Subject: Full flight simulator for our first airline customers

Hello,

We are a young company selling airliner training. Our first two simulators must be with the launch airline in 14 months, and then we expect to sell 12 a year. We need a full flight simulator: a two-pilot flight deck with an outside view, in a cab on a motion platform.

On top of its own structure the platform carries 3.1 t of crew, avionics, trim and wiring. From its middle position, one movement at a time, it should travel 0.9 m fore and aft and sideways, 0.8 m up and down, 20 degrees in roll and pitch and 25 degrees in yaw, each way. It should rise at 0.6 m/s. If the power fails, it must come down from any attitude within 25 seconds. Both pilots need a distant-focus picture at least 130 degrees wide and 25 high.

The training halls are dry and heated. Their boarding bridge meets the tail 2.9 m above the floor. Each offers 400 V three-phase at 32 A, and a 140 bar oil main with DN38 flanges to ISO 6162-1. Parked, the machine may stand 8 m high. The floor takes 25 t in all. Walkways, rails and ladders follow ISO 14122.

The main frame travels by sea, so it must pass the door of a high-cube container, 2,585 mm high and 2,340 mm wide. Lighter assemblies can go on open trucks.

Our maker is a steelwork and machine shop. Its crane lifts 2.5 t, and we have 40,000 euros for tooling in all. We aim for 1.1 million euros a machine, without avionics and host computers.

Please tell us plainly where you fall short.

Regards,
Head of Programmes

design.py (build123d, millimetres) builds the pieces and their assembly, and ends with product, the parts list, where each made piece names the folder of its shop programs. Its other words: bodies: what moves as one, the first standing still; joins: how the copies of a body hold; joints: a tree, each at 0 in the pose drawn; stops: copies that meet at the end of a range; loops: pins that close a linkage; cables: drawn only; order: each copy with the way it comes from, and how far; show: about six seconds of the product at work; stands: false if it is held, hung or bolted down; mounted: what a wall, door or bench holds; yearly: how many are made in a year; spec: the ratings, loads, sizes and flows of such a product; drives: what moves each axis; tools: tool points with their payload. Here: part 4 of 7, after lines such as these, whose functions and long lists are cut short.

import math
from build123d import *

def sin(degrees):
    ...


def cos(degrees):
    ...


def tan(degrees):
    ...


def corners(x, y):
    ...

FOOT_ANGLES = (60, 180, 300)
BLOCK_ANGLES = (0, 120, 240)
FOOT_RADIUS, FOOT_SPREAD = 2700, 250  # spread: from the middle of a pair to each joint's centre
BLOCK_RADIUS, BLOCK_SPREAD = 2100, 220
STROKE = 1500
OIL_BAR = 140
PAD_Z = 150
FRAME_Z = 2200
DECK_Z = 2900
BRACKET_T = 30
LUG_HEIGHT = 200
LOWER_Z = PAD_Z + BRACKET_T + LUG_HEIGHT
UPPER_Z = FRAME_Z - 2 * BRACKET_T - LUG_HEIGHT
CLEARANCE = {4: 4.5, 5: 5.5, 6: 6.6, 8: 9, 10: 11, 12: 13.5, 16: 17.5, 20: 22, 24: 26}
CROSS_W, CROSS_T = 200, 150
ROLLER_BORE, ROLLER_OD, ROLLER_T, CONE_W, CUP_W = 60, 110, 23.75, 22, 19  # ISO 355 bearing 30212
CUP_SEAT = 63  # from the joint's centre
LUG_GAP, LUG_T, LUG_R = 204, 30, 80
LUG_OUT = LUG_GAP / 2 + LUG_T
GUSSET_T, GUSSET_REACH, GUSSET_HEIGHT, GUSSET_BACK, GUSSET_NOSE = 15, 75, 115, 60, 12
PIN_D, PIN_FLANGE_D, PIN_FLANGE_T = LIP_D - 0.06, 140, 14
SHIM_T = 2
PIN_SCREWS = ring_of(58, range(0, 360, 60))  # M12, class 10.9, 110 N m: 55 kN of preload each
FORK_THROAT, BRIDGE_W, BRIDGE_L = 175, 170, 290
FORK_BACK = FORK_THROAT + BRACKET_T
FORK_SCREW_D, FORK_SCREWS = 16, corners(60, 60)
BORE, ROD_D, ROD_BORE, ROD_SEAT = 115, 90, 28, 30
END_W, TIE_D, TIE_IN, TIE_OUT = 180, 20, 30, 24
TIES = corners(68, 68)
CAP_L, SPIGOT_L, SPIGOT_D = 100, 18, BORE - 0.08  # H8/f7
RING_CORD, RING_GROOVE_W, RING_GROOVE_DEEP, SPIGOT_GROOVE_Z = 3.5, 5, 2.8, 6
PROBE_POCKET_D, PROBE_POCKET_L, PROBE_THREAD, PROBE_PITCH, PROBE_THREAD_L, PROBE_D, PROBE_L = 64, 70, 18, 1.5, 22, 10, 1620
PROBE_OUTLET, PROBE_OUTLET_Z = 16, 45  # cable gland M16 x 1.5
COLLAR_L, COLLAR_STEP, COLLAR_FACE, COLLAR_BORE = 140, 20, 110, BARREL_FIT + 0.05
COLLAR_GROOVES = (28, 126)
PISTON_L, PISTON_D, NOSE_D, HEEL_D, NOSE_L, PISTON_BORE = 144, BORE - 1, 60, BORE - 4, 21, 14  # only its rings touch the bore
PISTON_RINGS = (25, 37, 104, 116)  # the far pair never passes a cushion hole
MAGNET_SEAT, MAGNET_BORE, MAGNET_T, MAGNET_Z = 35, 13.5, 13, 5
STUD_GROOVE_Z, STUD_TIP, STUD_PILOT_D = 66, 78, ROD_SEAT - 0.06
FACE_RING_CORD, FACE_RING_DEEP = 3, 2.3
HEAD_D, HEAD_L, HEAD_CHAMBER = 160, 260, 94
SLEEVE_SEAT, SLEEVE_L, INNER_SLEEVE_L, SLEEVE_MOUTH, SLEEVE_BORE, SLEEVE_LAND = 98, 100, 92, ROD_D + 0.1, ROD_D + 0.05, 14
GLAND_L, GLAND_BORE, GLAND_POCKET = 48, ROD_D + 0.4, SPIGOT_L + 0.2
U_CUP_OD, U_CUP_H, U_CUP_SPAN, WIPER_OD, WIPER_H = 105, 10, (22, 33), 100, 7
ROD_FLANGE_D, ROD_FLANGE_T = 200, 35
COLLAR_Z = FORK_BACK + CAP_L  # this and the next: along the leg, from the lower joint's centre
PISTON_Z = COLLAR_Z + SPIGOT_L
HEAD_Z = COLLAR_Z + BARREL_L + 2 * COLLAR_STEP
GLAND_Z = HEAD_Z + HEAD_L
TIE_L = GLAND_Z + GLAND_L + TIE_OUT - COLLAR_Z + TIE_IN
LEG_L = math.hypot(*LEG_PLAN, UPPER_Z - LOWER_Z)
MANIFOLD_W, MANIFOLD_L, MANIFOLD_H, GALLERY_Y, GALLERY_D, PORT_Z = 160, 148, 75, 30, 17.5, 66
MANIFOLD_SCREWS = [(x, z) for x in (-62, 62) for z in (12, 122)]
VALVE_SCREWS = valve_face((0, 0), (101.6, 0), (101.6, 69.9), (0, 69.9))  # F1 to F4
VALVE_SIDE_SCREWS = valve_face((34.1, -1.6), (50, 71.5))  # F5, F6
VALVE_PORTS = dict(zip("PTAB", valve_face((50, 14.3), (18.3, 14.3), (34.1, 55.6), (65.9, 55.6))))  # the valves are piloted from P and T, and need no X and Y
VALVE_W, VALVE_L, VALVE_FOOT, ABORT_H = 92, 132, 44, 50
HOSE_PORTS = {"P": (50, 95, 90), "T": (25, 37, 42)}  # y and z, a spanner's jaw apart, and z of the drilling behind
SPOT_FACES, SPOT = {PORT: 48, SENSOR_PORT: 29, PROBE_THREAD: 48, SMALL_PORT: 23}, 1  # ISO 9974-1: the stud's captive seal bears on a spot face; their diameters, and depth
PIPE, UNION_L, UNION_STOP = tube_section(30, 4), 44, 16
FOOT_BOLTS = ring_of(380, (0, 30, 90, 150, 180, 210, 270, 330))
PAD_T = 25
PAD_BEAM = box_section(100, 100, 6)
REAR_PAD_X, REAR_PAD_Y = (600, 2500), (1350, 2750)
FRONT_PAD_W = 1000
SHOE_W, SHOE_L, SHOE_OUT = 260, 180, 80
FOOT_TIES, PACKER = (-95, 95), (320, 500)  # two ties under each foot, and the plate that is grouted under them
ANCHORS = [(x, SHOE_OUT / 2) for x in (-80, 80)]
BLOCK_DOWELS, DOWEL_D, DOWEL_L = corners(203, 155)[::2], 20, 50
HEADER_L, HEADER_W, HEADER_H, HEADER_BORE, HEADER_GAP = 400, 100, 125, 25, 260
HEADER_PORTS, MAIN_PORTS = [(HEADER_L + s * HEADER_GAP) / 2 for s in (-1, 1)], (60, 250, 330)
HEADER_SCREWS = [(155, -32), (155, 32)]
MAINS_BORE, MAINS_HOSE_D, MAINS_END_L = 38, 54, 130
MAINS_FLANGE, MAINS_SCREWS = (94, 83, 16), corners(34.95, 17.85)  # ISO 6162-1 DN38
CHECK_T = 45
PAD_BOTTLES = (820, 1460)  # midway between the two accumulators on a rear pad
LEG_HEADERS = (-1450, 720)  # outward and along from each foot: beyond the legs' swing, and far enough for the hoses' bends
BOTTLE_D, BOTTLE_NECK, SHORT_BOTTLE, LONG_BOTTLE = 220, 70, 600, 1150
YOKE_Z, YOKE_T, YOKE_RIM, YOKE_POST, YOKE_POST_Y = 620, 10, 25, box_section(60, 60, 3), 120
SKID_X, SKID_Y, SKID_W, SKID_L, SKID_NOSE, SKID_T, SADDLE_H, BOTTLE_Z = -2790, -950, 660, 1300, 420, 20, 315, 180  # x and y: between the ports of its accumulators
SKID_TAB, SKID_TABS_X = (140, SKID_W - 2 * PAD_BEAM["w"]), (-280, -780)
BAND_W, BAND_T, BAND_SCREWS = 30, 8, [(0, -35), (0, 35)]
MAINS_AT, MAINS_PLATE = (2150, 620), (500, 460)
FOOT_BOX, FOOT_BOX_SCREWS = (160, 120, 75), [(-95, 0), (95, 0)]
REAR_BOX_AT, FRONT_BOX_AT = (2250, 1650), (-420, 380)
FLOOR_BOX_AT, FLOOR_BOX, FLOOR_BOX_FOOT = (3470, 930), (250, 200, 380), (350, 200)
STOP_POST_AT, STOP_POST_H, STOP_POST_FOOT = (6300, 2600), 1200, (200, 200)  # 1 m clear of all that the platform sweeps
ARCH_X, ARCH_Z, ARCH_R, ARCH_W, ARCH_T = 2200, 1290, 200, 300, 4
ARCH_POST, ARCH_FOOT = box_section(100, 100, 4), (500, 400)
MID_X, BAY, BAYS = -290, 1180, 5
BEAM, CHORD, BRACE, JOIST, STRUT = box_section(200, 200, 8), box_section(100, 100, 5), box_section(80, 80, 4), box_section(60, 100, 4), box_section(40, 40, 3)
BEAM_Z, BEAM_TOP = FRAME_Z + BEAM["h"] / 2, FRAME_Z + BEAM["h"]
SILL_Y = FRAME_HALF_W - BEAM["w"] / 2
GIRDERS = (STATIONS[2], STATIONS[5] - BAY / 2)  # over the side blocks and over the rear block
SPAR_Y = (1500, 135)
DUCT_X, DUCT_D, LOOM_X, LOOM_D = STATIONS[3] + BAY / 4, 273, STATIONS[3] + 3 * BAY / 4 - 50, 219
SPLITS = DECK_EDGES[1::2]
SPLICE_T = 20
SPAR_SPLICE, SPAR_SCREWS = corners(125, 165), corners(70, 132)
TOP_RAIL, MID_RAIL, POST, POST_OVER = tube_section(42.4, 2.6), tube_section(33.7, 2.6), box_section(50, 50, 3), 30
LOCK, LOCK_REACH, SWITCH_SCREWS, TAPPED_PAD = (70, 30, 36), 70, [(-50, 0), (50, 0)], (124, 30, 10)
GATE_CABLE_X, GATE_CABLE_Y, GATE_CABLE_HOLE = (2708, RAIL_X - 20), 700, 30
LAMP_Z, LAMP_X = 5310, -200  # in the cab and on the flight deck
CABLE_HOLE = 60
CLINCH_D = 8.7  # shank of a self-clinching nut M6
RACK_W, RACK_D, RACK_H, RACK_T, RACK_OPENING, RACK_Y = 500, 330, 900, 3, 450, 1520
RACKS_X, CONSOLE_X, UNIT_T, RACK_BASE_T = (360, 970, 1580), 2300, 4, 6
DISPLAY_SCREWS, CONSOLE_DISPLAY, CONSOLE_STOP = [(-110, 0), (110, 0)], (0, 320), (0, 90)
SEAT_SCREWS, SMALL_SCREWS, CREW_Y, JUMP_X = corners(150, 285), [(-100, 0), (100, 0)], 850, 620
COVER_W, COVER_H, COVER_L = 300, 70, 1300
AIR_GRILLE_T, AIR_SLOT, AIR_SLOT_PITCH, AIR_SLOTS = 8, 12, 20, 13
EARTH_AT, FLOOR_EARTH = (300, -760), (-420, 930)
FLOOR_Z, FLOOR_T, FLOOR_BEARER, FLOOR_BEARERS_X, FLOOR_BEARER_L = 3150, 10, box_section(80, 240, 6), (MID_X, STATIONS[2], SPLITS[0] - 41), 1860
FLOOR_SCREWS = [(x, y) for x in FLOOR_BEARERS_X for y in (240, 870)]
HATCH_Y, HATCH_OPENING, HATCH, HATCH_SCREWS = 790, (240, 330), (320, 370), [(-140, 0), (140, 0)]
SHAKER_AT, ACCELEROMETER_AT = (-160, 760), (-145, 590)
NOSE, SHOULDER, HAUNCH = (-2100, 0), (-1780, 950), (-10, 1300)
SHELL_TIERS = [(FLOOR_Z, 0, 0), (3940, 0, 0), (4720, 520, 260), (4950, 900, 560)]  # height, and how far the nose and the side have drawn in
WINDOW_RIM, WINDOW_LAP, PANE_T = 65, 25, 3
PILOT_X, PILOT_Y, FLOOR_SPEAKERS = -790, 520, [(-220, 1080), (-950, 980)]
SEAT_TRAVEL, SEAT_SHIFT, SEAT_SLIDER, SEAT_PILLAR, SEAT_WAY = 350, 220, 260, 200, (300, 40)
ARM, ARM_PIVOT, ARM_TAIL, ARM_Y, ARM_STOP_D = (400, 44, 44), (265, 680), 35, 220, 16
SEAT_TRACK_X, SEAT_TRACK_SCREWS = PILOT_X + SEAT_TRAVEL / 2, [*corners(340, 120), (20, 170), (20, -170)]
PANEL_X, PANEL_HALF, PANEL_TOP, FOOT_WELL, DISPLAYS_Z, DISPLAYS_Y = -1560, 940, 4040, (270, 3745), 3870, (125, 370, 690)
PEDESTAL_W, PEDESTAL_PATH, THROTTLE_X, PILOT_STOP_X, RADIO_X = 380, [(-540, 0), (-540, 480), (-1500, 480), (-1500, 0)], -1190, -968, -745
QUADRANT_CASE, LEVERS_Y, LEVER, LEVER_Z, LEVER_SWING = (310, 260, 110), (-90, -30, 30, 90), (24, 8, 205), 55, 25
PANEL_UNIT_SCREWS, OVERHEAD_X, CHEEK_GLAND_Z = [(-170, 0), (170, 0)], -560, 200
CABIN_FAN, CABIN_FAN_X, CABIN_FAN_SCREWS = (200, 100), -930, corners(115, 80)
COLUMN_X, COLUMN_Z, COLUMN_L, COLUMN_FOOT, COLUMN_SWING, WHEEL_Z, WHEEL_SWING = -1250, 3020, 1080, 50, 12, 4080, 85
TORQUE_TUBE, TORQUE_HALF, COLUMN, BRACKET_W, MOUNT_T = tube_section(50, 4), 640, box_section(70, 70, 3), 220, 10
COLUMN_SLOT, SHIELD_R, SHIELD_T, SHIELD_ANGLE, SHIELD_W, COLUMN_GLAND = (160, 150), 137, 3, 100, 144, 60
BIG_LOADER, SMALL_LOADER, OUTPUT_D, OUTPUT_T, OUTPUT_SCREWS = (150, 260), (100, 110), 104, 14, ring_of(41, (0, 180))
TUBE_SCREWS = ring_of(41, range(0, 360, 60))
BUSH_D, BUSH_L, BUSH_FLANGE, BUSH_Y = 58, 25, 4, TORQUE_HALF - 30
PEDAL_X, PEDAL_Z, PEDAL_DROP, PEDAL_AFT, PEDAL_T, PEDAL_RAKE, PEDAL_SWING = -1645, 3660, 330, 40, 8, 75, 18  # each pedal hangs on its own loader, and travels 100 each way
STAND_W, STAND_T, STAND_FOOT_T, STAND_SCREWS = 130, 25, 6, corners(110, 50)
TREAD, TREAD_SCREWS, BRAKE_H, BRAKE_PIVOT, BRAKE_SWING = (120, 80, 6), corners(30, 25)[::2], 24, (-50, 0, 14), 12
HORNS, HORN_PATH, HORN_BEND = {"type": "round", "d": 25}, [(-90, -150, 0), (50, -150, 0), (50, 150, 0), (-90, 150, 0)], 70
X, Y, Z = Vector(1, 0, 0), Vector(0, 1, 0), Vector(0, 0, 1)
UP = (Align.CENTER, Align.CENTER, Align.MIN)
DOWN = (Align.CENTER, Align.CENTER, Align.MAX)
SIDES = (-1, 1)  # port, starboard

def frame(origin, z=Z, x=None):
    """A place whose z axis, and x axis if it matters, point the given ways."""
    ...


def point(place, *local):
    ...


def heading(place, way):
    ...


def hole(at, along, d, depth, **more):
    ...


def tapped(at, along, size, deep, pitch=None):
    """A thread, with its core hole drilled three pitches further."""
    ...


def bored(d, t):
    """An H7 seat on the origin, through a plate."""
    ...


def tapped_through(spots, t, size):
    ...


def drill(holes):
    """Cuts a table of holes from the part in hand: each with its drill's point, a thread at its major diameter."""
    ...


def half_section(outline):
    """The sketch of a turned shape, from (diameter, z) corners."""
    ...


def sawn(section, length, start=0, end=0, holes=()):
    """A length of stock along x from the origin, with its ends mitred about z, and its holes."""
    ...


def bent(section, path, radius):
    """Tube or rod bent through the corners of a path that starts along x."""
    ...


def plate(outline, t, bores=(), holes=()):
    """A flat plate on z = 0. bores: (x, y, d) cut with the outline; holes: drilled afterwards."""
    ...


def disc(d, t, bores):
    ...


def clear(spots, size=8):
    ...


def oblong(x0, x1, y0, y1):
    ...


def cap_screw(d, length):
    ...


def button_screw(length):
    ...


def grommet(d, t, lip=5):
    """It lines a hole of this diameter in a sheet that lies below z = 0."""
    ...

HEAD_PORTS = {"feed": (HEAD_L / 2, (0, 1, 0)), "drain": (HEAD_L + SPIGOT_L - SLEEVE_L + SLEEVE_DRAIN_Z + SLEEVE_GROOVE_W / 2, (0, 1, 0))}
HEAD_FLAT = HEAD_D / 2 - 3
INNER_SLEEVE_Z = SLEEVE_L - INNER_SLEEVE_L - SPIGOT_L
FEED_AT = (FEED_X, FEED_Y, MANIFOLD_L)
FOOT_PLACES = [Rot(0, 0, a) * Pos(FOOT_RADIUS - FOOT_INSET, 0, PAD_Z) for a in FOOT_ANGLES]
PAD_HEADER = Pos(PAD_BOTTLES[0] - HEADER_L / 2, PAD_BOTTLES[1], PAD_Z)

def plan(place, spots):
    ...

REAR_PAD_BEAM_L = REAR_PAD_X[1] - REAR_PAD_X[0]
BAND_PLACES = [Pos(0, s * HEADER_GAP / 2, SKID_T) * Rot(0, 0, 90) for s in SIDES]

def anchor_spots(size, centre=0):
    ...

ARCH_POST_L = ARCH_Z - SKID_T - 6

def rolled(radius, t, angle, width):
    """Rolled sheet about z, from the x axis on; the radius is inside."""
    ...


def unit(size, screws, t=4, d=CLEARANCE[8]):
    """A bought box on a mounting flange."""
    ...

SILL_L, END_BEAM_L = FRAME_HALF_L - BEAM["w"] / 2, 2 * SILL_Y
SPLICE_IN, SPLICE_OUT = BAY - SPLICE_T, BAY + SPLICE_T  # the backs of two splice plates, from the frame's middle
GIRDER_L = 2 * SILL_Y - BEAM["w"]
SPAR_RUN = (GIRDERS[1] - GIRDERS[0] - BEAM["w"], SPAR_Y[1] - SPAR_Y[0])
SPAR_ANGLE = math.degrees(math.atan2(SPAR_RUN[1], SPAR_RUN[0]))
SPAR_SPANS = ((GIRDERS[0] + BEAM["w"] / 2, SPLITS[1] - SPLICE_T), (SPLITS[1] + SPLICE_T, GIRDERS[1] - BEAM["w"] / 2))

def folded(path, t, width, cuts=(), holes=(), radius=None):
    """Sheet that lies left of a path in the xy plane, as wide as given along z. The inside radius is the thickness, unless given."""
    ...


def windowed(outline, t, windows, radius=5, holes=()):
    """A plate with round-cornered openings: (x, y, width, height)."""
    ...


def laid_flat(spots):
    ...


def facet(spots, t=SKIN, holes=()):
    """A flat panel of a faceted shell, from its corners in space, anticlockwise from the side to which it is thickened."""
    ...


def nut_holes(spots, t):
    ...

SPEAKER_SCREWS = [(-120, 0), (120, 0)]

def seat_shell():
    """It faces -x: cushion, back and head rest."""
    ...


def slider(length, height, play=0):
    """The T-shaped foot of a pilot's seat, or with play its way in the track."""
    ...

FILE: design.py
def make_pilot_seat():
    """Each arm turns on a headed pin, and meets the same stop when it is down and when it is up."""
    reach = (ARM[2] + ARM_STOP_D) / 2
    with BuildPart() as seat:
        add(seat_shell())
        add(slider(SEAT_PILLAR, 370 - SEAT_WAY[1]).moved(Pos(0, 0, SEAT_WAY[1]) * Rot(0, 0, 90)))
        with Locations(frame((ARM_PIVOT[0], 0, ARM_PIVOT[1]), -Y, X)):
            with Locations((reach, reach)):
                Cylinder(ARM_STOP_D / 2, 2 * (ARM_Y + ARM[1]))
            Cylinder(10, 2 * (ARM_Y + ARM[1] + 2))
            with Locations(*[(0, 0, s * (ARM_Y + ARM[1] + 2.2)) for s in SIDES]):
                Cylinder(15, 4)
    return seat.part


def make_seat_arm():
    with BuildPart() as arm:
        with Locations((ARM_TAIL - ARM[0] / 2, 0, 0)):
            Box(*ARM)
        Cylinder(10.03, ARM[1], rotation=(90, 0, 0), mode=Mode.SUBTRACT)
    return arm.part


def make_seat_carriage():
    """It runs aft in the track, and carries the way in which the seat runs outboard, toward +y."""
    way = Pos(0, SEAT_SHIFT / 2, SEAT_WAY[1]) * Rot(0, 0, 90)
    with BuildPart() as carriage:
        add(slider(SEAT_SLIDER, SEAT_WAY[1] - 5))
        with Locations(way * Pos(0, 0, 1)):
            Box(SEAT_PILLAR + SEAT_SHIFT + 30, SEAT_WAY[0], SEAT_WAY[1] - 1, align=UP)
        add(slider(SEAT_PILLAR + SEAT_SHIFT, SEAT_WAY[1], 0.2).moved(way), mode=Mode.SUBTRACT)
    return carriage.part


def make_seat_track():
    with BuildPart() as track:
        add(unit((SEAT_SLIDER + SEAT_TRAVEL + 30, *SEAT_WAY), SEAT_TRACK_SCREWS))
        add(slider(SEAT_SLIDER + SEAT_TRAVEL, SEAT_WAY[1], 0.2), mode=Mode.SUBTRACT)
    return track.part


def make_power_unit():
    return unit((260, 500, 620), SEAT_SCREWS)


def make_shaker():
    return unit((160, 160, 130), SMALL_SCREWS)


def make_accelerometer():
    return unit((120, 80, 70), SMALL_SCREWS)


def make_vacuum_pump():
    return unit((170, 220, 190), SMALL_SCREWS)


def make_cable_cover():
    return folded([(COVER_W / 2, 0), (COVER_W / 2, COVER_H), (-COVER_W / 2, COVER_H), (-COVER_W / 2, 0)], RACK_T, COVER_L)


def make_air_grille():
    rows = [(k - (AIR_SLOTS - 1) / 2) * AIR_SLOT_PITCH for k in range(AIR_SLOTS)]
    return windowed(corners(170, 170), AIR_GRILLE_T, [(0, y, round(2 * math.sqrt((DUCT_D / 2) ** 2 - y**2)), AIR_SLOT) for y in rows])


FLOOR_BEARER_HOLES = [tapped((FLOOR_BEARER_L / 2 + s * y, 0, FLOOR_BEARER["h"] / 2), -Z, 6, FLOOR_BEARER["wall"] + 2) for _, y in FLOOR_SCREWS[:2] for s in SIDES]


def make_floor_bearer():
    return sawn(FLOOR_BEARER, FLOOR_BEARER_L, holes=FLOOR_BEARER_HOLES)


def make_floor_screw():
    return button_screw(16)


def loader_screws(size):
    return corners(size[0] / 2, size[0] / 2)


FLOOR_GLAND, SPEAKER_GLAND = (-1388, 110, CABLE_HOLE), (-600, 980, CABLE_HOLE)
FLOOR_UNITS = {8: [((SEAT_TRACK_X, PILOT_Y), SEAT_TRACK_SCREWS), ((PEDAL_X, PILOT_Y), STAND_SCREWS), (SHAKER_AT, SMALL_SCREWS), (ACCELEROMETER_AT, SMALL_SCREWS)],
               6: [*[(at, SPEAKER_SCREWS) for at in FLOOR_SPEAKERS], ((COLUMN_X, HATCH_Y), HATCH_SCREWS), (FLOOR_EARTH, [(0, 0)])]}
FLIGHT_FLOOR_HOLES = [*[h for size, units in FLOOR_UNITS.items() for at, screws in units for h in tapped_through(plan(Pos(*at), screws), FLOOR_T, size)],
                      *[hole((x, y, FLOOR_T), -Z, CLEARANCE[6], FLOOR_T + 2) for x, y in FLOOR_SCREWS]]


def make_flight_deck_floor():
    with BuildPart() as floor:
        with BuildSketch():
            Polygon((HAUNCH[0], 0), (HAUNCH[0], HAUNCH[1] + 20), (SHOULDER[0] - 15, SHOULDER[1] + 18), (NOSE[0] - 20, 0), align=None)
            with Locations((COLUMN_X, PILOT_Y)):
                RectangleRounded(*COLUMN_SLOT, 10, mode=Mode.SUBTRACT)
            with Locations((COLUMN_X, HATCH_Y)):
                RectangleRounded(*HATCH_OPENING, 10, mode=Mode.SUBTRACT)
            for x, y, d in (FLOOR_GLAND, SPEAKER_GLAND):
                with Locations((x, y)):
                    Circle(d / 2, mode=Mode.SUBTRACT)
        extrude(amount=FLOOR_T)
        drill(FLIGHT_FLOOR_HOLES)
    return floor.part


def make_floor_hatch():
    """The column loader comes out under the port one, and the bush is reached under the other."""
    return plate(corners(HATCH[0] / 2, HATCH[1] / 2), UNIT_T, clear(HATCH_SCREWS, 6))


def make_floor_grommet():
    return grommet(CABLE_HOLE, FLOOR_T)


def shell_tier(z, nose_in, side_in):
    """Nose, shoulder and haunch of the starboard half at one height."""
    front = math.degrees(math.atan2(SHOULDER[0] - NOSE[0], SHOULDER[1]))
    side = math.degrees(math.atan2(HAUNCH[1] - SHOULDER[1], HAUNCH[0] - SHOULDER[0]))
    nose, haunch = NOSE[0] + nose_in, HAUNCH[1] - side_in
    y = (haunch - (HAUNCH[0] - nose) * tan(side)) / (1 - tan(front) * tan(side))
    return [(nose, 0, z), (nose + y * tan(front), y, z), (HAUNCH[0], haunch, z)]


SHELL_RINGS = [shell_tier(*tier) for tier in SHELL_TIERS]
NOSE_FACETS, SIDE_FACETS = [[[low[k + 1], low[k], high[k], high[k + 1]] for low, high in zip(SHELL_RINGS, SHELL_RINGS[1:])] for k in (0, 1)]


def window(spots, rim):
    with BuildSketch() as opening:
        Polygon(*laid_flat(spots), align=None)
        offset(amount=-rim, kind=Kind.INTERSECTION)
        fillet(opening.vertices(), WINDOW_RIM + 40 - rim)
    return opening.sketch


def window_frame(spots):
    with BuildPart() as sheet:
        add(facet(spots, RACK_T))
        extrude(window(spots, WINDOW_RIM), RACK_T, both=True, mode=Mode.SUBTRACT)
    return sheet.part


def pane(spots):
    with BuildPart() as sheet:
        extrude(window(spots, WINDOW_RIM - WINDOW_LAP), PANE_T, dir=Z)
    return sheet.part


def make_nose_wall():
    return facet(NOSE_FACETS[0], RACK_T)


def make_side_wall():
    return facet(SIDE_FACETS[0], RACK_T)


def make_windscreen_frame():
    return window_frame(NOSE_FACETS[1])


def make_side_window_frame():
    return window_frame(SIDE_FACETS[1])


def make_windscreen():
    return pane(NOSE_FACETS[1])


def make_side_window():
    return pane(SIDE_FACETS[1])


def make_nose_brow():
    return facet(NOSE_FACETS[2], RACK_T)


def make_side_brow():
    return facet(SIDE_FACETS[2], RACK_T)


FLIGHT_ROOF_Z = SHELL_TIERS[-1][0]
FLIGHT_ROOF_UNITS = [("Switch panel", frame((OVERHEAD_X, 0, FLIGHT_ROOF_Z), -Z, X), PANEL_UNIT_SCREWS), ("Cabin lamp", frame((LAMP_X, 0, FLIGHT_ROOF_Z), -Z, X), SMALL_SCREWS),
                     ("Cabin fan", Pos(CABIN_FAN_X, 0, FLIGHT_ROOF_Z + RACK_T), CABIN_FAN_SCREWS)]
FLIGHT_ROOF_HOLES = nut_holes([spot for _, place, screws in FLIGHT_ROOF_UNITS for spot in plan(place, screws)], RACK_T)


def make_flight_deck_roof():
    half = [(x, y) for x, y, _ in SHELL_RINGS[-1]]
    return windowed([*[(x, -y) for x, y in half], *half[:0:-1]], RACK_T, [(CABIN_FAN_X, 0, *[CABIN_FAN[0] - 20] * 2)], holes=FLIGHT_ROOF_HOLES)


PANEL_HOLES = nut_holes([(s * y + x, DISPLAYS_Z) for y in DISPLAYS_Y for s in SIDES for x, _ in DISPLAY_SCREWS], UNIT_T)


def make_instrument_panel():
    (well, top), half = FOOT_WELL, [(PANEL_HALF, FLOOR_Z), (PANEL_HALF, PANEL_TOP)]
    half[:0] = [(PILOT_Y - well, FLOOR_Z), (PILOT_Y - well, top), (PILOT_Y + well, top), (PILOT_Y + well, FLOOR_Z)]
    return plate([*half, *[(-y, z) for y, z in half[::-1]]], UNIT_T, holes=PANEL_HOLES)


PEDESTAL_H = PEDESTAL_PATH[1][1]
PEDESTAL_UNITS = [(piece, Pos(x, 0, FLOOR_Z + PEDESTAL_H) * Rot(0, 0, turn), screws) for piece, x, turn, screws in (
    ("Throttle quadrant", THROTTLE_X, 0, PANEL_UNIT_SCREWS), ("Stop station", PILOT_STOP_X, 90, SWITCH_SCREWS), ("Switch panel", RADIO_X, 0, PANEL_UNIT_SCREWS))]
PEDESTAL_HOLES = [hole((x, PEDESTAL_H, PEDESTAL_W / 2 - y), -Y, CLINCH_D, RACK_T + 2) for _, place, screws in PEDESTAL_UNITS for x, y in plan(place, screws)]


def make_pedestal():
    return folded(PEDESTAL_PATH, RACK_T, PEDESTAL_W, holes=PEDESTAL_HOLES)


def make_pedestal_cheek():
    return plate(PEDESTAL_PATH, RACK_T, [(FLOOR_GLAND[0], CHEEK_GLAND_Z, CABLE_HOLE)])


def make_switch_panel():
    with BuildPart() as case:
        add(unit((310, 340, 50), PANEL_UNIT_SCREWS, d=CLEARANCE[6]))
        with Locations((0, 0, 50)), GridLocations(100, 110, 3, 3):
            Box(24, 24, 16, align=UP)
    return case.part


def make_throttle_quadrant():
    """The ends of its slots stop the levers."""
    slot = 2 * (QUADRANT_CASE[2] - LEVER_Z) * tan(LEVER_SWING) + LEVER[0] / cos(LEVER_SWING)
    with BuildPart() as case:
        add(unit(QUADRANT_CASE, PANEL_UNIT_SCREWS, d=CLEARANCE[6]))
        with Locations(*[(0, y, LEVER_Z) for y in LEVERS_Y]):
            Cylinder(8.03, 30.2, rotation=(90, 0, 0), mode=Mode.SUBTRACT)
            with Locations((0, 0, -25)):
                Box(slot, LEVER[1] + 0.2, QUADRANT_CASE[2], align=UP, mode=Mode.SUBTRACT)
    return case.part


def make_quadrant_lever():
    with BuildPart() as lever:
        Cylinder(8, 30, rotation=(90, 0, 0))
        Cylinder(20, LEVER[1], rotation=(90, 0, 0))
        Box(*LEVER, align=UP)
        with Locations((0, 0, LEVER[2])):
            Box(34, 50, 30)
    return lever.part


def loader_case(size):
    """Motor, gearing, brake and sensors in one case, on a square flange."""
    d, length = size
    with BuildPart() as case:
        Cylinder(d / 2, length, align=UP)
        Box(d + 24, d + 24, UNIT_T, align=UP)
        with Locations(*loader_screws(size)):
            Hole(CLEARANCE[8] / 2, UNIT_T)
        with Locations((0, 0, length)):
            Hole(20.03, 60)
    return case.part


OUTPUT_HOLES, TUBE_OUTPUT_HOLES = [[tapped((x, y, OUTPUT_T), -Z, 8, OUTPUT_T + 1) for x, y in screws] for screws in (OUTPUT_SCREWS, TUBE_SCREWS)]


def loader_output(holes):
    with BuildPart() as output:
        revolve(half_section([(0, -59.9), (40, -59.9), (40, 0.1), (48, 0.1), (48, 1), (OUTPUT_D, 1), (OUTPUT_D, OUTPUT_T), (0, OUTPUT_T)]), Axis.Z)
        drill(holes)
    return output.part


def make_column_loader():
    return loader_case(BIG_LOADER)


def make_column_loader_output():
    return loader_output(TUBE_OUTPUT_HOLES)


def make_small_loader():
    return loader_case(SMALL_LOADER)


def make_small_loader_output():
    return loader_output(OUTPUT_HOLES)


def make_output_screw():
    return cap_screw(8, 20)


TORQUE_BRACKET = oblong(-BRACKET_W / 2, BRACKET_W / 2, DECK_Z - COLUMN_Z, 100)
LOADER_BRACKET_HOLES = tapped_through(loader_screws(BIG_LOADER), MOUNT_T, 8)
BUSH_BRACKET_HOLES = [bored(BUSH_D - 0.09, MOUNT_T), *LOADER_BRACKET_HOLES]


def make_loader_bracket():
    return plate(TORQUE_BRACKET, MOUNT_T, holes=LOADER_BRACKET_HOLES)


def make_bush_bracket():
    return plate(TORQUE_BRACKET, MOUNT_T, holes=BUSH_BRACKET_HOLES)


def make_column_bush():
    bore = TORQUE_TUBE["d"] + 0.3
    with BuildPart() as bush:
        revolve(half_section([(bore, 0), (BUSH_D + 8, 0), (BUSH_D + 8, BUSH_FLANGE), (BUSH_D, BUSH_FLANGE), (BUSH_D, BUSH_L), (bore, BUSH_L)]), Axis.Z)
    return bush.part


def make_torque_tube():
    return sawn(TORQUE_TUBE, 2 * TORQUE_HALF)


def make_tube_flange():
    return disc(OUTPUT_D + 6, MOUNT_T, clear(TUBE_SCREWS))


def make_wheel_plate():
    return plate(oblong(-55, 55, -HORN_PATH[1][0] - 8, 40), MOUNT_T, clear(OUTPUT_SCREWS))


COLUMN_HOLES = [hole((COLUMN_FOOT, COLUMN["w"] / 2, 0), -Y, TORQUE_TUBE["d"] - 0.5, COLUMN["w"] + 2, ream=TORQUE_TUBE["d"] + 0.03),
                hole((COLUMN_FOOT + COLUMN_GLAND, 0, -COLUMN["h"] / 2), Z, GATE_CABLE_HOLE, COLUMN["wall"] + 2, angle=180)]
COLUMN_HEAD_HOLES = tapped_through(loader_screws(SMALL_LOADER), MOUNT_T, 8)


def make_control_column():
    return sawn(COLUMN, COLUMN_L, holes=COLUMN_HOLES)


SHIELD_WINDOW = 2 * math.degrees(math.asin(COLUMN["w"] / 2 / SHIELD_R))


def make_column_shield():
    """A drum about the column's pivot: it fills the floor's slot to within 4 mm wherever the column stands."""
    with BuildPart() as shield:
        add(rolled(SHIELD_R, SHIELD_T, SHIELD_ANGLE, SHIELD_W))
        opening = half_section(oblong(SHIELD_R, 3 * SHIELD_R, (SHIELD_W - COLUMN["w"]) / 2, (SHIELD_W + COLUMN["w"]) / 2))
        revolve(opening.rotate(Axis.Z, (SHIELD_ANGLE - SHIELD_WINDOW) / 2), Axis.Z, SHIELD_WINDOW, mode=Mode.SUBTRACT)
    return shield.part


def make_column_head():
    return plate(oblong(-65, 65, -110, 65), MOUNT_T, holes=COLUMN_HEAD_HOLES)


def make_control_wheel():
    return bent(HORNS, HORN_PATH, HORN_BEND)


STAND_HOLES = tapped_through(loader_screws(SMALL_LOADER), STAND_T, 8)
BRAKE_HOLES = [tapped((x, y, 0), Z, 6, 10) for x, y in TREAD_SCREWS]


def make_pedal_foot():
    return plate(corners(*[reach + 20 for reach in STAND_SCREWS[0]]), STAND_FOOT_T, clear(STAND_SCREWS))


def make_pedal_stand():
    return plate(oblong(-STAND_W / 2, STAND_W / 2, FLOOR_Z + STAND_FOOT_T - PEDAL_Z, STAND_W / 2), STAND_T, holes=STAND_HOLES)


def make_pedal_arm():
    """x points aft and y up, from the loader's axis."""
    hub = OUTPUT_D / 2 + 3
    heel, toe = [(PEDAL_AFT - s * TREAD[0] / 2 * cos(PEDAL_RAKE), s * TREAD[0] / 2 * sin(PEDAL_RAKE) - PEDAL_DROP) for s in SIDES]
    return plate([(hub, hub), (-hub, hub), (-hub, -hub), (-20, heel[1]), heel, toe, (15, -200), (hub, -hub)], PEDAL_T, clear(OUTPUT_SCREWS))


def make_pedal_tread():
    return plate(corners(TREAD[0] / 2, TREAD[1] / 2), TREAD[2], clear(TREAD_SCREWS, 6))


def make_toe_brake():
    with BuildPart() as case:
        Box(*TREAD[:2], BRAKE_H, align=UP)
        with Locations(BRAKE_PIVOT):
            Cylinder(5.03, TREAD[1], rotation=(90, 0, 0), mode=Mode.SUBTRACT)
        drill(BRAKE_HOLES)
    return case.part

def make_brake_treadle():
    """Its heel rests on the case, and its toe comes down on the case's far edge."""
    (x, _, z), (length, width, t) = BRAKE_PIVOT, TREAD
    under = z + (length / 2 - x) * sin(BRAKE_SWING) + (BRAKE_H - z) * cos(BRAKE_SWING)
    with BuildPart() as treadle:
        with Locations((20, 0, under)):
            Box(180, 110, t, align=UP)
        with Locations(*[(x, s * (width + t + 0.2) / 2, under) for s in SIDES]):
            Box(24, t, under - 4, align=DOWN)
        with Locations((3 - length / 2, 0, under)):
            Box(6, width - 20, under - BRAKE_H, align=DOWN)
        with Locations(BRAKE_PIVOT):
            Cylinder(5, width + t, rotation=(90, 0, 0))
    return treadle.part


# ---- Where each copy stands, what holds it, and when it goes in ----

PLACES, BODIES, JOINS, JOINTS, LOOPS, STOPS, DRIVES, CABLES, MOUNTED = {}, {"base": []}, [], [], [], [], [], [], []
BENCH = {}  # for each copy, the steps that bring it


def put(piece, place, body="platform"):
    """Places a copy of a piece on a body, and gives the copy's name."""
    PLACES.setdefault(piece, []).append(place)
    BODIES.setdefault(body, []).append(copy := f"{piece}-{len(PLACES[piece])}")
    return copy


def join(how, copy, *others):
    JOINS.extend([copy, other, how] for other in others)


class Steps(list):
    """An order of assembly."""

    def bring(self, copies, way=Z, travel=300):
        """way: where they come from, or a list of straight moves from their place outward."""
        moves = {"path": way} if isinstance(way, list) else {"from": way, "travel": travel}
        self.append({"put": [copies] if isinstance(copies, str) else list(copies), **moves})
        BENCH.update(dict.fromkeys(self[-1]["put"], self))
        return copies

    def fit(self, piece, place, way=Z, travel=300, body="platform", **joins):
        """Places a copy, brings it in, and joins it: weld=[copies], glue=[copies] and so on."""
        copy = put(piece, place, body)
        self.bring(copy, way, travel)
        for how, others in joins.items():
            join(how, copy, *others)
        return copy

    def screw(self, piece, face, spots, body="platform", travel=60, way=None):
        """Screws at the given spots of a face, whose z axis points out of the work. All go in with threadlocker, since the machine shakes."""
        return self.bring([put(piece, face * Pos(*spot), body) for spot in spots], way or heading(face, Z), travel)

    def port(self, piece, mouth, body, travel=30, sunk=SPOT):
        """A fitting on the sealing face of the port at that mouth; a hose end goes on its adapter."""
        for name in [piece.replace("end", "adapter"), piece] if piece in ("Hose end", "Small hose end") else [piece]:
            copy = self.fit(name, mouth * Pos(0, 0, -sunk), heading(mouth, Z), travel, body)
        return copy

    def group(self, name, steps, way=Z, travel=300):
        self.append({"group": name, "steps": steps})
        self.bring("@" + name, way, travel)


def weld_on(piece, place, *members, way=Z, travel=300):
    """Adds a piece to the weldment of the members that it is welded to."""
    return BENCH[members[0]].fit(piece, place, way, travel, weld=members)


def route(d, *knees, radius=1000, finish="black rubber"):
    """A cable or hose through (body, point) knees. Each is rounded to the radius, or as far as its two runs allow; of a row of radii the last goes on."""
    bodies, spots, radii = [k[0] for k in knees], [Vector(k[1]) for k in knees], list(radius) if isinstance(radius, tuple) else [radius]
    runs = [b - a for a, b in zip(spots, spots[1:])]
    turns = [0, *[tan(a.get_angle(b) / 2) for a, b in zip(runs, runs[1:])], 0]
    through = [[bodies[0], spots[0], runs[0].normalized()]]
    for k in range(1, len(runs)):
        room = min(0.97 * runs[j].length / max(turns[j] + turns[j + 1], 0.01) for j in (k - 1, k))
        back = turns[k] * min(room, radii[min(k, len(radii)) - 1])
        through += [[bodies[k], spots[k] + way * step, way] for way, step in ((runs[k - 1].normalized(), -back), (runs[k].normalized(), back))][:2 if back > 1 else 1]
    CABLES.append({"d": d, "finish": finish, "through": [*through, [bodies[-1], spots[-1], runs[-1].normalized()]]})


def along(body, place, *spots):
    return [(body, point(place, *spot)) for spot in spots]


WORLD = Location()
ORDER = Steps()


def polar(radius, angle, along, z):
    return point(Rot(0, 0, angle), radius, along, z)


# Each leg's lower and upper joint centres, and its frame: z along it, y on its underside
LEG_ENDS = [(polar(FOOT_RADIUS, a, s * FOOT_SPREAD, LOWER_Z), polar(BLOCK_RADIUS, a + 60 * s, -s * BLOCK_SPREAD, UPPER_Z)) for a in FOOT_ANGLES for s in SIDES]
LEGS = [frame(low, high - low, (high - low).cross(Z)) for low, high in LEG_ENDS]
ALONG_Z = frame((0, 0, 0), X, Z)  # stands sawn stock on end
TURNED_OVER = Rot(0, 180, 0)


def pin_joint(steps, centre, way, up, body):
    """One pin goes through its shim and its lug into its bearing, and is screwed down."""
    face = frame(centre + way * (LUG_OUT + SHIM_T), way, up)
    steps.fit("Pin shim", face * Pos(0, 0, -SHIM_T), way, 20, body)
    steps.fit("Joint pin", face, way, 80, body)
    steps.screw("Pin screw", face, [(x, y, PIN_FLANGE_T) for x, y in PIN_SCREWS], body, 45)


def universal_joint(steps, name, place, leg_body, lug_body):
    """The fork on a leg's end, and the cross in it."""
    out, fork, cross = -heading(place, Z), Steps(), Steps()
    bridge = fork.fit("Fork bridge", place * Pos(0, 0, FORK_THROAT), body=leg_body)
    for y in (LUG_GAP / 2, -LUG_OUT):
        fork.fit("Fork cheek", place * frame((0, y, 0), Y, -X), out, 100, leg_body, weld=[bridge])
    steps.group(name + " fork", fork, out, 100)
    steps.screw("Fork screw", place * frame((0, 0, FORK_THROAT), -Z, X), FORK_SCREWS, leg_body)
    block = cross.fit("Cross block", place, body=name + " cross")
    for way, body in ((X, lug_body), (-X, lug_body), (Y, leg_body), (-Y, leg_body)):
        seat = place * frame(way * CUP_SEAT, way, Z)
        cup, cone = put("Bearing cup", seat, name + " cross"), put("Bearing cone", seat, body)
        cross.bring([cup, cone], heading(place, way), 50)
        join("press", cup, block)
        cross.fit("Joint seal", place * frame(way * (CROSS_W / 2), -way, Z), heading(place, way), 30, name + " cross", press=[block])
    cross.fit("Grease nipple", place * frame((0, 0, -CROSS_T / 2), -Z, X), out, 20, name + " cross")
    steps.group(name + " cross", cross, out, 200)
    for way in (Y, -Y):
        pin_joint(steps, place.position, heading(place, way), out, leg_body)


def cylinder(n, leg):
    """Builds leg n on the bench. Gives its steps.

    O-rings, rod seal and piston rings are only stretched or folded into their grooves: "snap" stands for that.
    """
    steps, barrel, rod, ahead, under = Steps(), f"barrel {n}", f"rod {n}", heading(leg, Z), heading(leg, Y)
    lower_collar, upper_collar = leg * Pos(0, 0, COLLAR_Z), leg * Pos(0, 0, HEAD_Z) * TURNED_OVER
    ring_z = SPIGOT_GROOVE_Z + RING_GROOVE_W / 2

    def collar(name, place, travel):
        aside = Steps()
        block = aside.fit("Port collar", place, body=barrel)
        for z in COLLAR_GROOVES:
            aside.fit("Barrel ring", place * Pos(0, 0, z + RING_GROOVE_W / 2), heading(place, Z), COLLAR_L, barrel, snap=[block])
        steps.group(f"{name} collar {n}", aside, ahead, travel)

    def block(piece, place, length):
        aside, face = Steps(), place * Pos(0, COLLAR_FACE, 0)
        aside.fit(piece, face, body=barrel)
        aside.fit("Port ring", face * frame((0, FACE_RING_DEEP / 2, PORT_Z), Y), -under, 20, barrel)
        return aside, face, aside.port("Pipe union", face * Pos(0, GALLERY_Y, length), barrel)

    cap = steps.fit("Cap end", leg * Pos(0, 0, FORK_BACK), body=barrel)
    steps.fit("Spigot ring", lower_collar * Pos(0, 0, ring_z), ahead, 30, barrel, snap=[cap])
    steps.fit("Position probe", leg * Pos(0, 0, FORK_BACK + PROBE_POCKET_L + SPOT) * TURNED_OVER, -ahead, PROBE_L + 100, barrel)
    steps.fit("Probe gland", leg * frame((-END_W / 2, 0, FORK_BACK + PROBE_OUTLET_Z), -X, Z), heading(leg, -X), 20, barrel)
    steps.screw("Tie rod", lower_collar, [(x, y, -TIE_IN) for x, y in TIES], barrel)
    collar("lower", lower_collar, TIE_L)
    tube = steps.fit("Barrel", lower_collar * Pos(0, 0, COLLAR_STEP) * ALONG_Z, ahead, TIE_L, barrel)

    aside, at = Steps(), leg * Pos(0, 0, PISTON_Z)
    piston = aside.fit("Piston", at, body=rod)
    for k, z in enumerate(PISTON_RINGS):
        aside.fit("Piston seal ring", at * Pos(0, 0, z) * Rot(0, 0, 180 * k), ahead, PISTON_L + STUD_TIP, rod, snap=[piston])
    aside.fit("Probe magnet", at * Pos(0, 0, MAGNET_Z), -ahead, 30, rod)
    aside.fit("Magnet clip", at * Pos(0, 0, MAGNET_Z) * TURNED_OVER, -ahead, 20, rod, snap=[piston])
    aside.fit("Rod end ring", at * Pos(0, 0, PISTON_L + STUD_GROOVE_Z + RING_GROOVE_W / 2), ahead, 30, rod, snap=[piston])
    bar = aside.fit("Piston rod", at * Pos(0, 0, PISTON_L) * ALONG_Z, ahead, 100, rod, glue=[piston])  # both its threads are locked with adhesive
    steps.group(f"rod {n}", aside, ahead, TIE_L)
    collar("upper", upper_collar, 600)

    aside, at = Steps(), leg * Pos(0, 0, HEAD_Z)
    head = aside.fit("Bearing head", at, body=barrel)
    for piece, end in (("Inner sleeve", at * TURNED_OVER), ("Outer sleeve", at * Pos(0, 0, HEAD_L))):  # their retaining compound cures with a ground mandrel through both, which sets them in line
        aside.fit(piece, end * Pos(0, 0, SPIGOT_L - SLEEVE_L), heading(end, Z), SLEEVE_L + 10, barrel, glue=[head])
        aside.fit("Spigot ring", end * Pos(0, 0, ring_z), heading(end, Z), 30, barrel, snap=[head])
    aside.fit("Sleeve clip", at * Pos(0, 0, INNER_SLEEVE_Z) * TURNED_OVER, -ahead, 20, barrel, snap=[head])
    for z, way in HEAD_PORTS.values():
        aside.port("Small hose end", at * frame((0, HEAD_FLAT, z), way, Z), barrel)
    steps.group(f"head {n}", aside, ahead, 450)

    aside, at = Steps(), leg * Pos(0, 0, GLAND_Z)
    gland = aside.fit("Gland plate", at, body=barrel)
    aside.fit("Rod seal", at * Pos(0, 0, U_CUP_SPAN[1]) * TURNED_OVER, -ahead, 40, barrel, snap=[gland])
    aside.fit("Rod wiper", at * Pos(0, 0, GLAND_L - WIPER_H), ahead, 20, barrel, press=[gland])
    steps.group(f"gland {n}", aside, ahead, 150)
    steps.screw("Tie nut", at * Pos(0, 0, GLAND_L), TIES, barrel, 30)
    top = leg * Pos(0, 0, LEG_L) * Rot(180, 0, 0)
    aside = Steps()
    end = aside.fit("Rod flange", top * Pos(0, 0, FORK_BACK), body=rod, glue=[bar])
    aside.fit("Rod end ring", top * Pos(0, 0, FORK_BACK + ROD_FLANGE_T + STUD_GROOVE_Z + RING_GROOVE_W / 2), -ahead, 30, rod, snap=[end])
    steps.group(f"rod end {n}", aside, ahead, 100)

    aside, face, union = block("Manifold", lower_collar, MANIFOLD_L)
    for y, z, _ in HOSE_PORTS.values():
        aside.port("Hose end", face * frame((MANIFOLD_W / 2, y, z), X, Y), barrel)
    for port in "AB":
        aside.port("Pressure sensor", face * frame((-MANIFOLD_W / 2, GALLERY_Y, VALVE_PORTS[port][1]), -X, Y), barrel)
    aside.port("Small hose end", face * Pos(*FEED_AT), barrel)
    steps.group(f"manifold {n}", aside, under, 100)
    lid = frame((0, MANIFOLD_H, 0), Y, -X)
    steps.screw("Manifold screw", face * lid, MANIFOLD_SCREWS, barrel, 100)
    aside, far_face, far_union = block("Port block", upper_collar, COLLAR_L)
    aside.fit("Transfer pipe", face * Pos(0, GALLERY_Y, MANIFOLD_L + UNION_STOP - SPOT) * ALONG_Z, -ahead, 50, barrel, crimp=[union, far_union])
    steps.group(f"pipe {n}", aside, [ahead * 40, under * 200])
    steps.screw("Manifold screw", far_face * lid, MANIFOLD_SCREWS, barrel, 100)
    steps.fit("Abort valve", face * Pos(0, MANIFOLD_H, 0), under, 100, barrel)
    steps.fit("Servo valve", face * Pos(0, MANIFOLD_H + ABORT_H, 0), under, 100, barrel)
    steps.screw("Valve screw", face * lid * Pos(0, 0, ABORT_H + VALVE_FOOT), VALVE_SCREWS, barrel, 100)
    steps.screw("Valve side screw", face * lid * Pos(0, 0, ABORT_H + VALVE_FOOT), [(-x, z) for x, z in VALVE_SIDE_SCREWS], barrel, 100)

    universal_joint(steps, f"lower {n}", leg, barrel, "base")
    universal_joint(steps, f"upper {n}", top, rod, "platform")
    across, low, high = heading(leg, X), leg.position, top.position
    JOINTS.extend([
        {"name": f"lower {n} lift", "type": "hinge", "on": "base", "moves": f"lower {n} cross", "at": low, "axis": across, "range": [-17, 48]},
        {"name": f"lower {n} swing", "type": "hinge", "on": f"lower {n} cross", "moves": barrel, "at": low, "axis": under, "range": [-38, 38]},
        {"name": f"leg {n}", "type": "turn-slide", "on": barrel, "moves": rod, "at": point(leg, 0, 0, GLAND_Z), "axis": ahead, "range": {"slide": [0, STROKE], "turn": [-90, 90]}},
        {"name": f"upper {n} swing", "type": "hinge", "on": rod, "moves": f"upper {n} cross", "at": high, "axis": under, "range": [-50, 50]}])
    if n == 1:
        JOINTS.append({"name": "upper 1 lift", "type": "hinge", "on": "upper 1 cross", "moves": "platform", "at": high, "axis": across, "range": [-65, 37]})
    else:  # each of the two pins closes the loop
        LOOPS.extend({"between": [f"upper {n} cross", "platform"], "at": high + across * s * (CUP_SEAT + ROLLER_T / 2), "axis": across} for s in SIDES)
    STOPS.extend([{"joint": f"leg {n}.slide", "at": 0, "between": [piston, cap]}, {"joint": f"leg {n}.slide", "at": STROKE, "between": [piston, head]}])
    push = round(OIL_BAR / 10 * math.pi * BORE**2 / 4, -2)  # it pulls with 56 kN only; the rating is the push
    DRIVES.append({"joint": f"leg {n}.slide", "by": [tube, piston], "rated": push, "peak": push, "speed": 600})
    return steps


def lugs(steps, bracket, centre, toward, up, body):
    """Welds the two lugs of one joint and their gussets to a bracket plate."""
    place = frame(centre, toward.cross(up), toward)
    for side, z in ((1, LUG_GAP / 2), (-1, -LUG_OUT)):
        lug = steps.fit("Lug", place * Pos(0, 0, z), up, 100, body, weld=[bracket])
        root = point(place, -GUSSET_BACK + side * GUSSET_T / 2, -LUG_HEIGHT, side * LUG_OUT)
        out = heading(place, Z) * side
        steps.fit("Lug gusset", frame(root, out.cross(up), out), up, 300, body, weld=[bracket, lug])


def level(way):
    return Vector(way.X, way.Y, 0).normalized()


def anchored(foot, place, spots, piece="Small anchor"):
    """The anchors' nuts clamp the foot to the floor."""
    MOUNTED.append(foot)
    join("glue", foot, *ORDER.bring([put(piece, place * Pos(*spot), "base") for spot in spots], Z, 80))


def pad(name, place, length, width, beam, tie, foot, top, top_place, yoke=None):
    """A welded floor pad on anchored shoes; the place is its corner, on the floor. A long one has two more shoes in line with its foot."""
    steps, w, z = Steps(), PAD_BEAM["w"], PAD_T + PAD_BEAM["h"] / 2
    across = [steps.fit(tie, place * frame((x, w, z), Z, Y), body="base") for x in (w / 2, *[foot[0] + dx for dx in FOOT_TIES], length - w / 2)]
    sides = [steps.fit(beam, place * Pos(0, y, z), body="base", weld=across) for y in (w / 2, width - w / 2)]
    top = steps.fit(top, top_place, body="base", weld=sides)
    if yoke:
        post = steps.fit("Yoke post", yoke * Pos(0, YOKE_POST_Y, PAD_Z) * ALONG_Z, body="base", weld=[top])
        steps.fit("Bottle yoke", yoke * Pos(0, 0, YOKE_Z), body="base", weld=[post])
    steps.fit("Pad packer", place * Pos(*foot), -Z, 100, "base", weld=across[1:3])
    rows = [SHOE_W / 2, length - SHOE_W / 2] + [foot[0]] * (length > FRONT_PAD_W)
    shoes = [(place * Pos(x, y) * Rot(0, 0, turn), side) for x in rows for y, turn, side in ((0, 180, sides[0]), (width, 0, sides[1]))]
    shoes = [(steps.fit("Pad shoe", at, -Z, 100, "base", weld=[side]), at) for at, side in shoes]
    ORDER.group(name, steps)
    for shoe, at in shoes:
        anchored(shoe, at, ANCHORS, "Floor anchor")


def header(block, place, ends, ports):
    """An oil header with the given pieces in its end ports and its top ports. Gives those in the top ports."""
    ORDER.fit(block, place, body="base")
    ORDER.screw("Header screw", place * Pos(0, 0, HEADER_H), HEADER_SCREWS, "base", 160)
    seats = [*zip(ends, HEADER_ENDS), *[(ports, Pos(x, 0, HEADER_H)) for x in (HEADER_PORTS if block == "Oil header" else MAIN_PORTS)]]
    travels = {"Long accumulator": LONG_BOTTLE + 100, "Short accumulator": SHORT_BOTTLE}
    return [ORDER.port(piece, place * seat, "base", travels.get(piece, 40), sunk=0) for piece, seat in seats][len(ends):]


def header_plate(place):
    """Anchors a plate to the floor. Gives the places of its pressure and its return header."""
    anchored(ORDER.fit("Mains plate", place, body="base"), place, anchor_spots(MAINS_PLATE, HEADER_L / 2))
    return [place * Pos(0, s * HEADER_GAP / 2, SKID_T) for s in SIDES]


def foot_box(place):
    ORDER.fit("Foot terminal box", place, body="base")
    ORDER.screw("Unit screw", place * Pos(0, 0, 4), FOOT_BOX_SCREWS, "base", 100)
    return place


def mirrored(side, z, t):
    """The place of a flat piece that is drawn for starboard, and turned over for port."""
    return Pos(0, 0, z) if side > 0 else Pos(0, 0, z + t) * Rot(180, 0, 0)


HEADER_ENDS = [frame((0, 0, HEADER_H / 2), -X, Z), frame((HEADER_L, 0, HEADER_H / 2), X, Z)]
GROUNDS = [Rot(0, 0, a) * Pos(FOOT_RADIUS, 0) for a in FOOT_ANGLES]
FED_ENDS = (1, 1, 0)  # for each foot: the end of its headers that looks toward the mains
BOTTLE_HEADERS, FOOT_BOXES = {}, {}  # for each foot: its accumulators' header, and its terminal box
for foot, side in ((0, 1), (2, -1)):
    y0, y1 = sorted(side * y for y in REAR_PAD_Y)
    yoke = frame((PAD_BOTTLES[0], side * PAD_BOTTLES[1], 0), Z, X * side)
    under_foot = (FOOT_PLACES[foot].position.X - REAR_PAD_X[0], FOOT_PLACES[foot].position.Y - y0)
    pad(f"pad {foot + 1}", Pos(REAR_PAD_X[0], y0), REAR_PAD_BEAM_L, y1 - y0, "Rear pad beam", "Rear pad tie",
        under_foot, "Rear pad plate", mirrored(side, PAD_Z - PAD_T, PAD_T), yoke)
    BOTTLE_HEADERS[foot] = Pos(0, (side - 1) * PAD_BOTTLES[1]) * PAD_HEADER
    header("Oil header", BOTTLE_HEADERS[foot], ("Hose end", "Dump valve"), "Short accumulator")
    FOOT_BOXES[foot] = foot_box(Pos(REAR_BOX_AT[0], side * REAR_BOX_AT[1], PAD_Z))

front_pad = FOOT_PLACES[1] * Pos(0, 0, -PAD_Z)
pad("pad 2", front_pad * Rot(0, 0, 90) * Pos(-FRONT_PAD_W / 2, -FRONT_PAD_W / 2), FRONT_PAD_W, FRONT_PAD_W, "Front pad beam", "Front pad tie",
    (FRONT_PAD_W / 2, FRONT_PAD_W / 2), "Front pad plate", front_pad * Pos(0, 0, PAD_Z - PAD_T))
FOOT_BOXES[1] = foot_box(FOOT_PLACES[1] * Pos(*FRONT_BOX_AT) * Rot(0, 0, 90))


def bottle_skid():
    """Two long accumulators lie beside the front foot, each in two clamps. Gives their header's place."""
    skid, steps = frame((SKID_X, SKID_Y, 0), Z, Y), Steps()
    wall, seats = skid * frame((HEADER_H + SKID_T, 0, 0), -X, -Y), [skid * Pos(x, 0) for x in SKID_TABS_X]
    rails = [steps.fit("Skid rail", skid * Pos(SKID_NOSE - SKID_L, s * (SKID_W - PAD_BEAM["w"]) / 2, PAD_BEAM["h"] / 2), body="base") for s in SIDES]
    steps.fit("Skid plate", wall, body="base", weld=rails)
    steps.fit("Bottle saddle", skid * frame((SKID_NOSE - SKID_L - SKID_T, 0, 0), X, Y), body="base", weld=rails)
    tabs = [steps.fit("Skid tab", seat, body="base", weld=rails) for seat in seats]
    ORDER.group("skid", steps)
    clamps, place = [], wall * Pos(-HEADER_L / 2, BOTTLE_Z, SKID_T)
    for tab, seat in zip(tabs, seats):
        anchored(tab, seat, anchor_spots(SKID_TAB))
        for at in BAND_PLACES:
            clamps.append(ORDER.fit("Bottle clamp", seat * at, body="base"))
            ORDER.screw("Unit screw", seat * at * Pos(0, 0, UNIT_T), BAND_SCREWS, "base", 20)
    for k, shell in enumerate(header("Oil header", place, ("Dump valve", "Hose end"), "Long accumulator")):
        for clamp in clamps[1 - k::2]:
            join("clamp", clamp, shell)
    return place


BOTTLE_HEADERS[1] = bottle_skid()
MAIN_HEADERS = header_plate(frame((*MAINS_AT, 0), Z, -X))
FOOT_HEADERS = [header_plate(ground * frame((*LEG_HEADERS, 0), Z, -Y)) for ground in GROUNDS]
anchored(ORDER.fit("Floor terminal box", Pos(*FLOOR_BOX_AT), body="base"), Pos(*FLOOR_BOX_AT), anchor_spots(FLOOR_BOX_FOOT))
for at, check, screw in zip(MAIN_HEADERS, (CHECK_T, 0), ("Check valve screw", "Mains screw")):
    header("Main header", at, (), "Hose end")
    inlet = at * HEADER_ENDS[0]
    if check:
        ORDER.fit("Mains check valve", inlet, heading(inlet, Z), 40, "base")
    ORDER.fit("Mains hose end", inlet * Pos(0, 0, check), heading(inlet, Z), 40, "base")
    ORDER.screw(screw, inlet * Pos(0, 0, check + MAINS_FLANGE[2]), MAINS_SCREWS, "base", MAINS_END_L)
for pair, fed in zip(FOOT_HEADERS, FED_ENDS):
    for at, far in zip(pair, ("Hose end", "Drain tee")):
        header("Oil header", at, (far, "Hose end") if fed else ("Hose end", far), "Hose end")

FLOOR_STOP = frame((STOP_POST_AT[0] + POST["w"] / 2 + TAPPED_PAD[2], STOP_POST_AT[1], STOP_POST_H - TAPPED_PAD[0] / 2), X, Z)


def stop_post():
    steps, place = Steps(), Pos(*STOP_POST_AT)
    foot = steps.fit("Stop post foot", place, body="base")
    post = steps.fit("Stop post", place * Pos(0, 0, SKID_T) * ALONG_Z, body="base", weld=[foot])
    steps.fit("Tapped pad", FLOOR_STOP * Pos(0, 0, -TAPPED_PAD[2]), X, body="base", weld=[post])
    ORDER.group("stop post", steps)
    anchored(foot, place, anchor_spots(STOP_POST_FOOT))
    ORDER.fit("Stop station", FLOOR_STOP, X, body="base")
    ORDER.screw("Panel screw", FLOOR_STOP * Pos(0, 0, UNIT_T), SWITCH_SCREWS, "base")


def cable_arch():
    steps = Steps()
    arch = foot = steps.fit("Arch foot", Pos(ARCH_X, 0), body="base")
    arch = steps.fit("Arch post", Pos(ARCH_X, 0, SKID_T) * ALONG_Z, body="base", weld=[arch])
    arch = steps.fit("Arch seat", Pos(ARCH_X, 0, SKID_T + ARCH_POST_L), body="base", weld=[arch])
    steps.fit("Arch saddle", frame((ARCH_X, ARCH_W / 2, ARCH_Z), -Y, X), body="base", weld=[arch])
    ORDER.group("cable arch", steps, X, 1500)
    anchored(foot, Pos(ARCH_X, 0), anchor_spots(ARCH_FOOT))


for foot, place in enumerate(FOOT_PLACES):
    steps = Steps()
    bracket = steps.fit("Foot plate", place, body="base")
    for low, high in LEG_ENDS[2 * foot:2 * foot + 2]:
        lugs(steps, bracket, low, level(high - low), Z, "base")
    ORDER.group(f"foot {foot + 1}", steps)
    ORDER.screw("Foot bolt", place * Pos(0, 0, BRACKET_T), FOOT_BOLTS, "base")

for n, leg in enumerate(LEGS, 1):
    ORDER.group(f"leg {n}", cylinder(n, leg), heading(leg, Z), 300)
    for way in (X, -X):
        pin_joint(ORDER, leg.position, heading(leg, way), -Z, "base")

BLOCK_PLACES = [Rot(0, 0, a) * Pos(BLOCK_RADIUS, 0, FRAME_Z - 2 * BRACKET_T) for a in BLOCK_ANGLES]
for block, place in enumerate(BLOCK_PLACES):
    steps, pair = Steps(), (2 * block - 1, 2 * block)
    bracket = steps.fit("Block plate", place)
    for low, high in (LEG_ENDS[k] for k in pair):
        lugs(steps, bracket, high, level(low - high), -Z, "platform")
    join("press", bracket, *steps.screw("Block dowel", place * Pos(0, 0, BRACKET_T - DOWEL_L / 2), BLOCK_DOWELS))
    ORDER.group(f"upper block {block + 1}", steps, Z, 400)
    for k in pair:
        for way in (X, -X):
            pin_joint(ORDER, LEG_ENDS[k][1], heading(LEGS[k], way), Z, "platform")


# The frame's three modules are welded and decked in one jig, with their splices bolted up
MODULES, middle = [Steps() for _ in range(3)], Pos(MID_X, 0)
SIDE_FRAMES = [middle * Rot(0, 0, turn) for turn in (0, 180)]  # in each of these and the next, -y looks outward
END_FRAMES = [middle * Rot(0, 0, turn) for turn in (90, 270)]
front_beam = MODULES[0].fit("End beam", END_FRAMES[1] * Pos(-END_BEAM_L / 2, -SILL_L, BEAM_Z))
girders = [module.fit("Girder", frame((x, -GIRDER_L / 2, BEAM_Z), Z, Y)) for module, x in zip(MODULES[1:], GIRDERS)]
SPLICES = []  # the face and the spots of each splice's screws


def splice(piece, x, side, y, z, spots, fore, aft):
    """Two plates face to face on a split, each on its module's members. The middle module's is tapped."""
    out = 1 if x > MID_X else -1
    for way, members in ((-1, fore), (1, aft)):
        place = frame((x + (way - side) * SPLICE_T / 2, side * y, z), X * side, Y * side)
        weld_on(piece if way == out else "Tapped " + piece.lower(), place, *members, way=X * -way)
    SPLICES.append((frame((x + out * SPLICE_T, side * y, z), X * out, Y * out), [(a * side * out, b) for a, b in spots]))


def spar_y(x):
    return SPAR_Y[0] + (x - SPAR_SPANS[0][0]) * tan(SPAR_ANGLE)


sills = {}  # for each side, one to a module
for side, at in zip(SIDES, SIDE_FRAMES):
    spars = [weld_on(piece, frame((x, side * spar_y(x), BEAM_Z), Z * side, (SPAR_RUN[0], side * SPAR_RUN[1], 0)), girder) for piece, (x, _), girder in zip(("Spar", "Rear spar"), SPAR_SPANS, girders)]
    splice("Spar splice", SPLITS[1], side, spar_y(SPLITS[1]), BEAM_Z, SPAR_SCREWS, spars[:1], spars[1:])
    row = (("Left sill", -SILL_L), ("Middle sill", -SPLICE_IN), ("Right sill", SPLICE_OUT))[::-side]
    sills[side] = [weld_on(piece, at * Pos(x, -SILL_Y, BEAM_Z), beam) for (piece, x), beam in zip(row, (front_beam, *girders))]
rear_beam = weld_on("End beam", END_FRAMES[0] * Pos(-END_BEAM_L / 2, -SILL_L, BEAM_Z), sills[-1][2], sills[1][2])
tail = weld_on("Tail tie", Pos(GIRDERS[1] + BEAM["w"] / 2, 0, BEAM_Z), girders[1], rear_beam)
for place, under in zip(BLOCK_PLACES, ([girders[1], tail], [girders[0], sills[1][1]], [girders[0], sills[-1][1]])):
    weld_on("Frame pad", place * Pos(0, 0, BRACKET_T), *under, way=-Z)
posts, chords = {}, {}
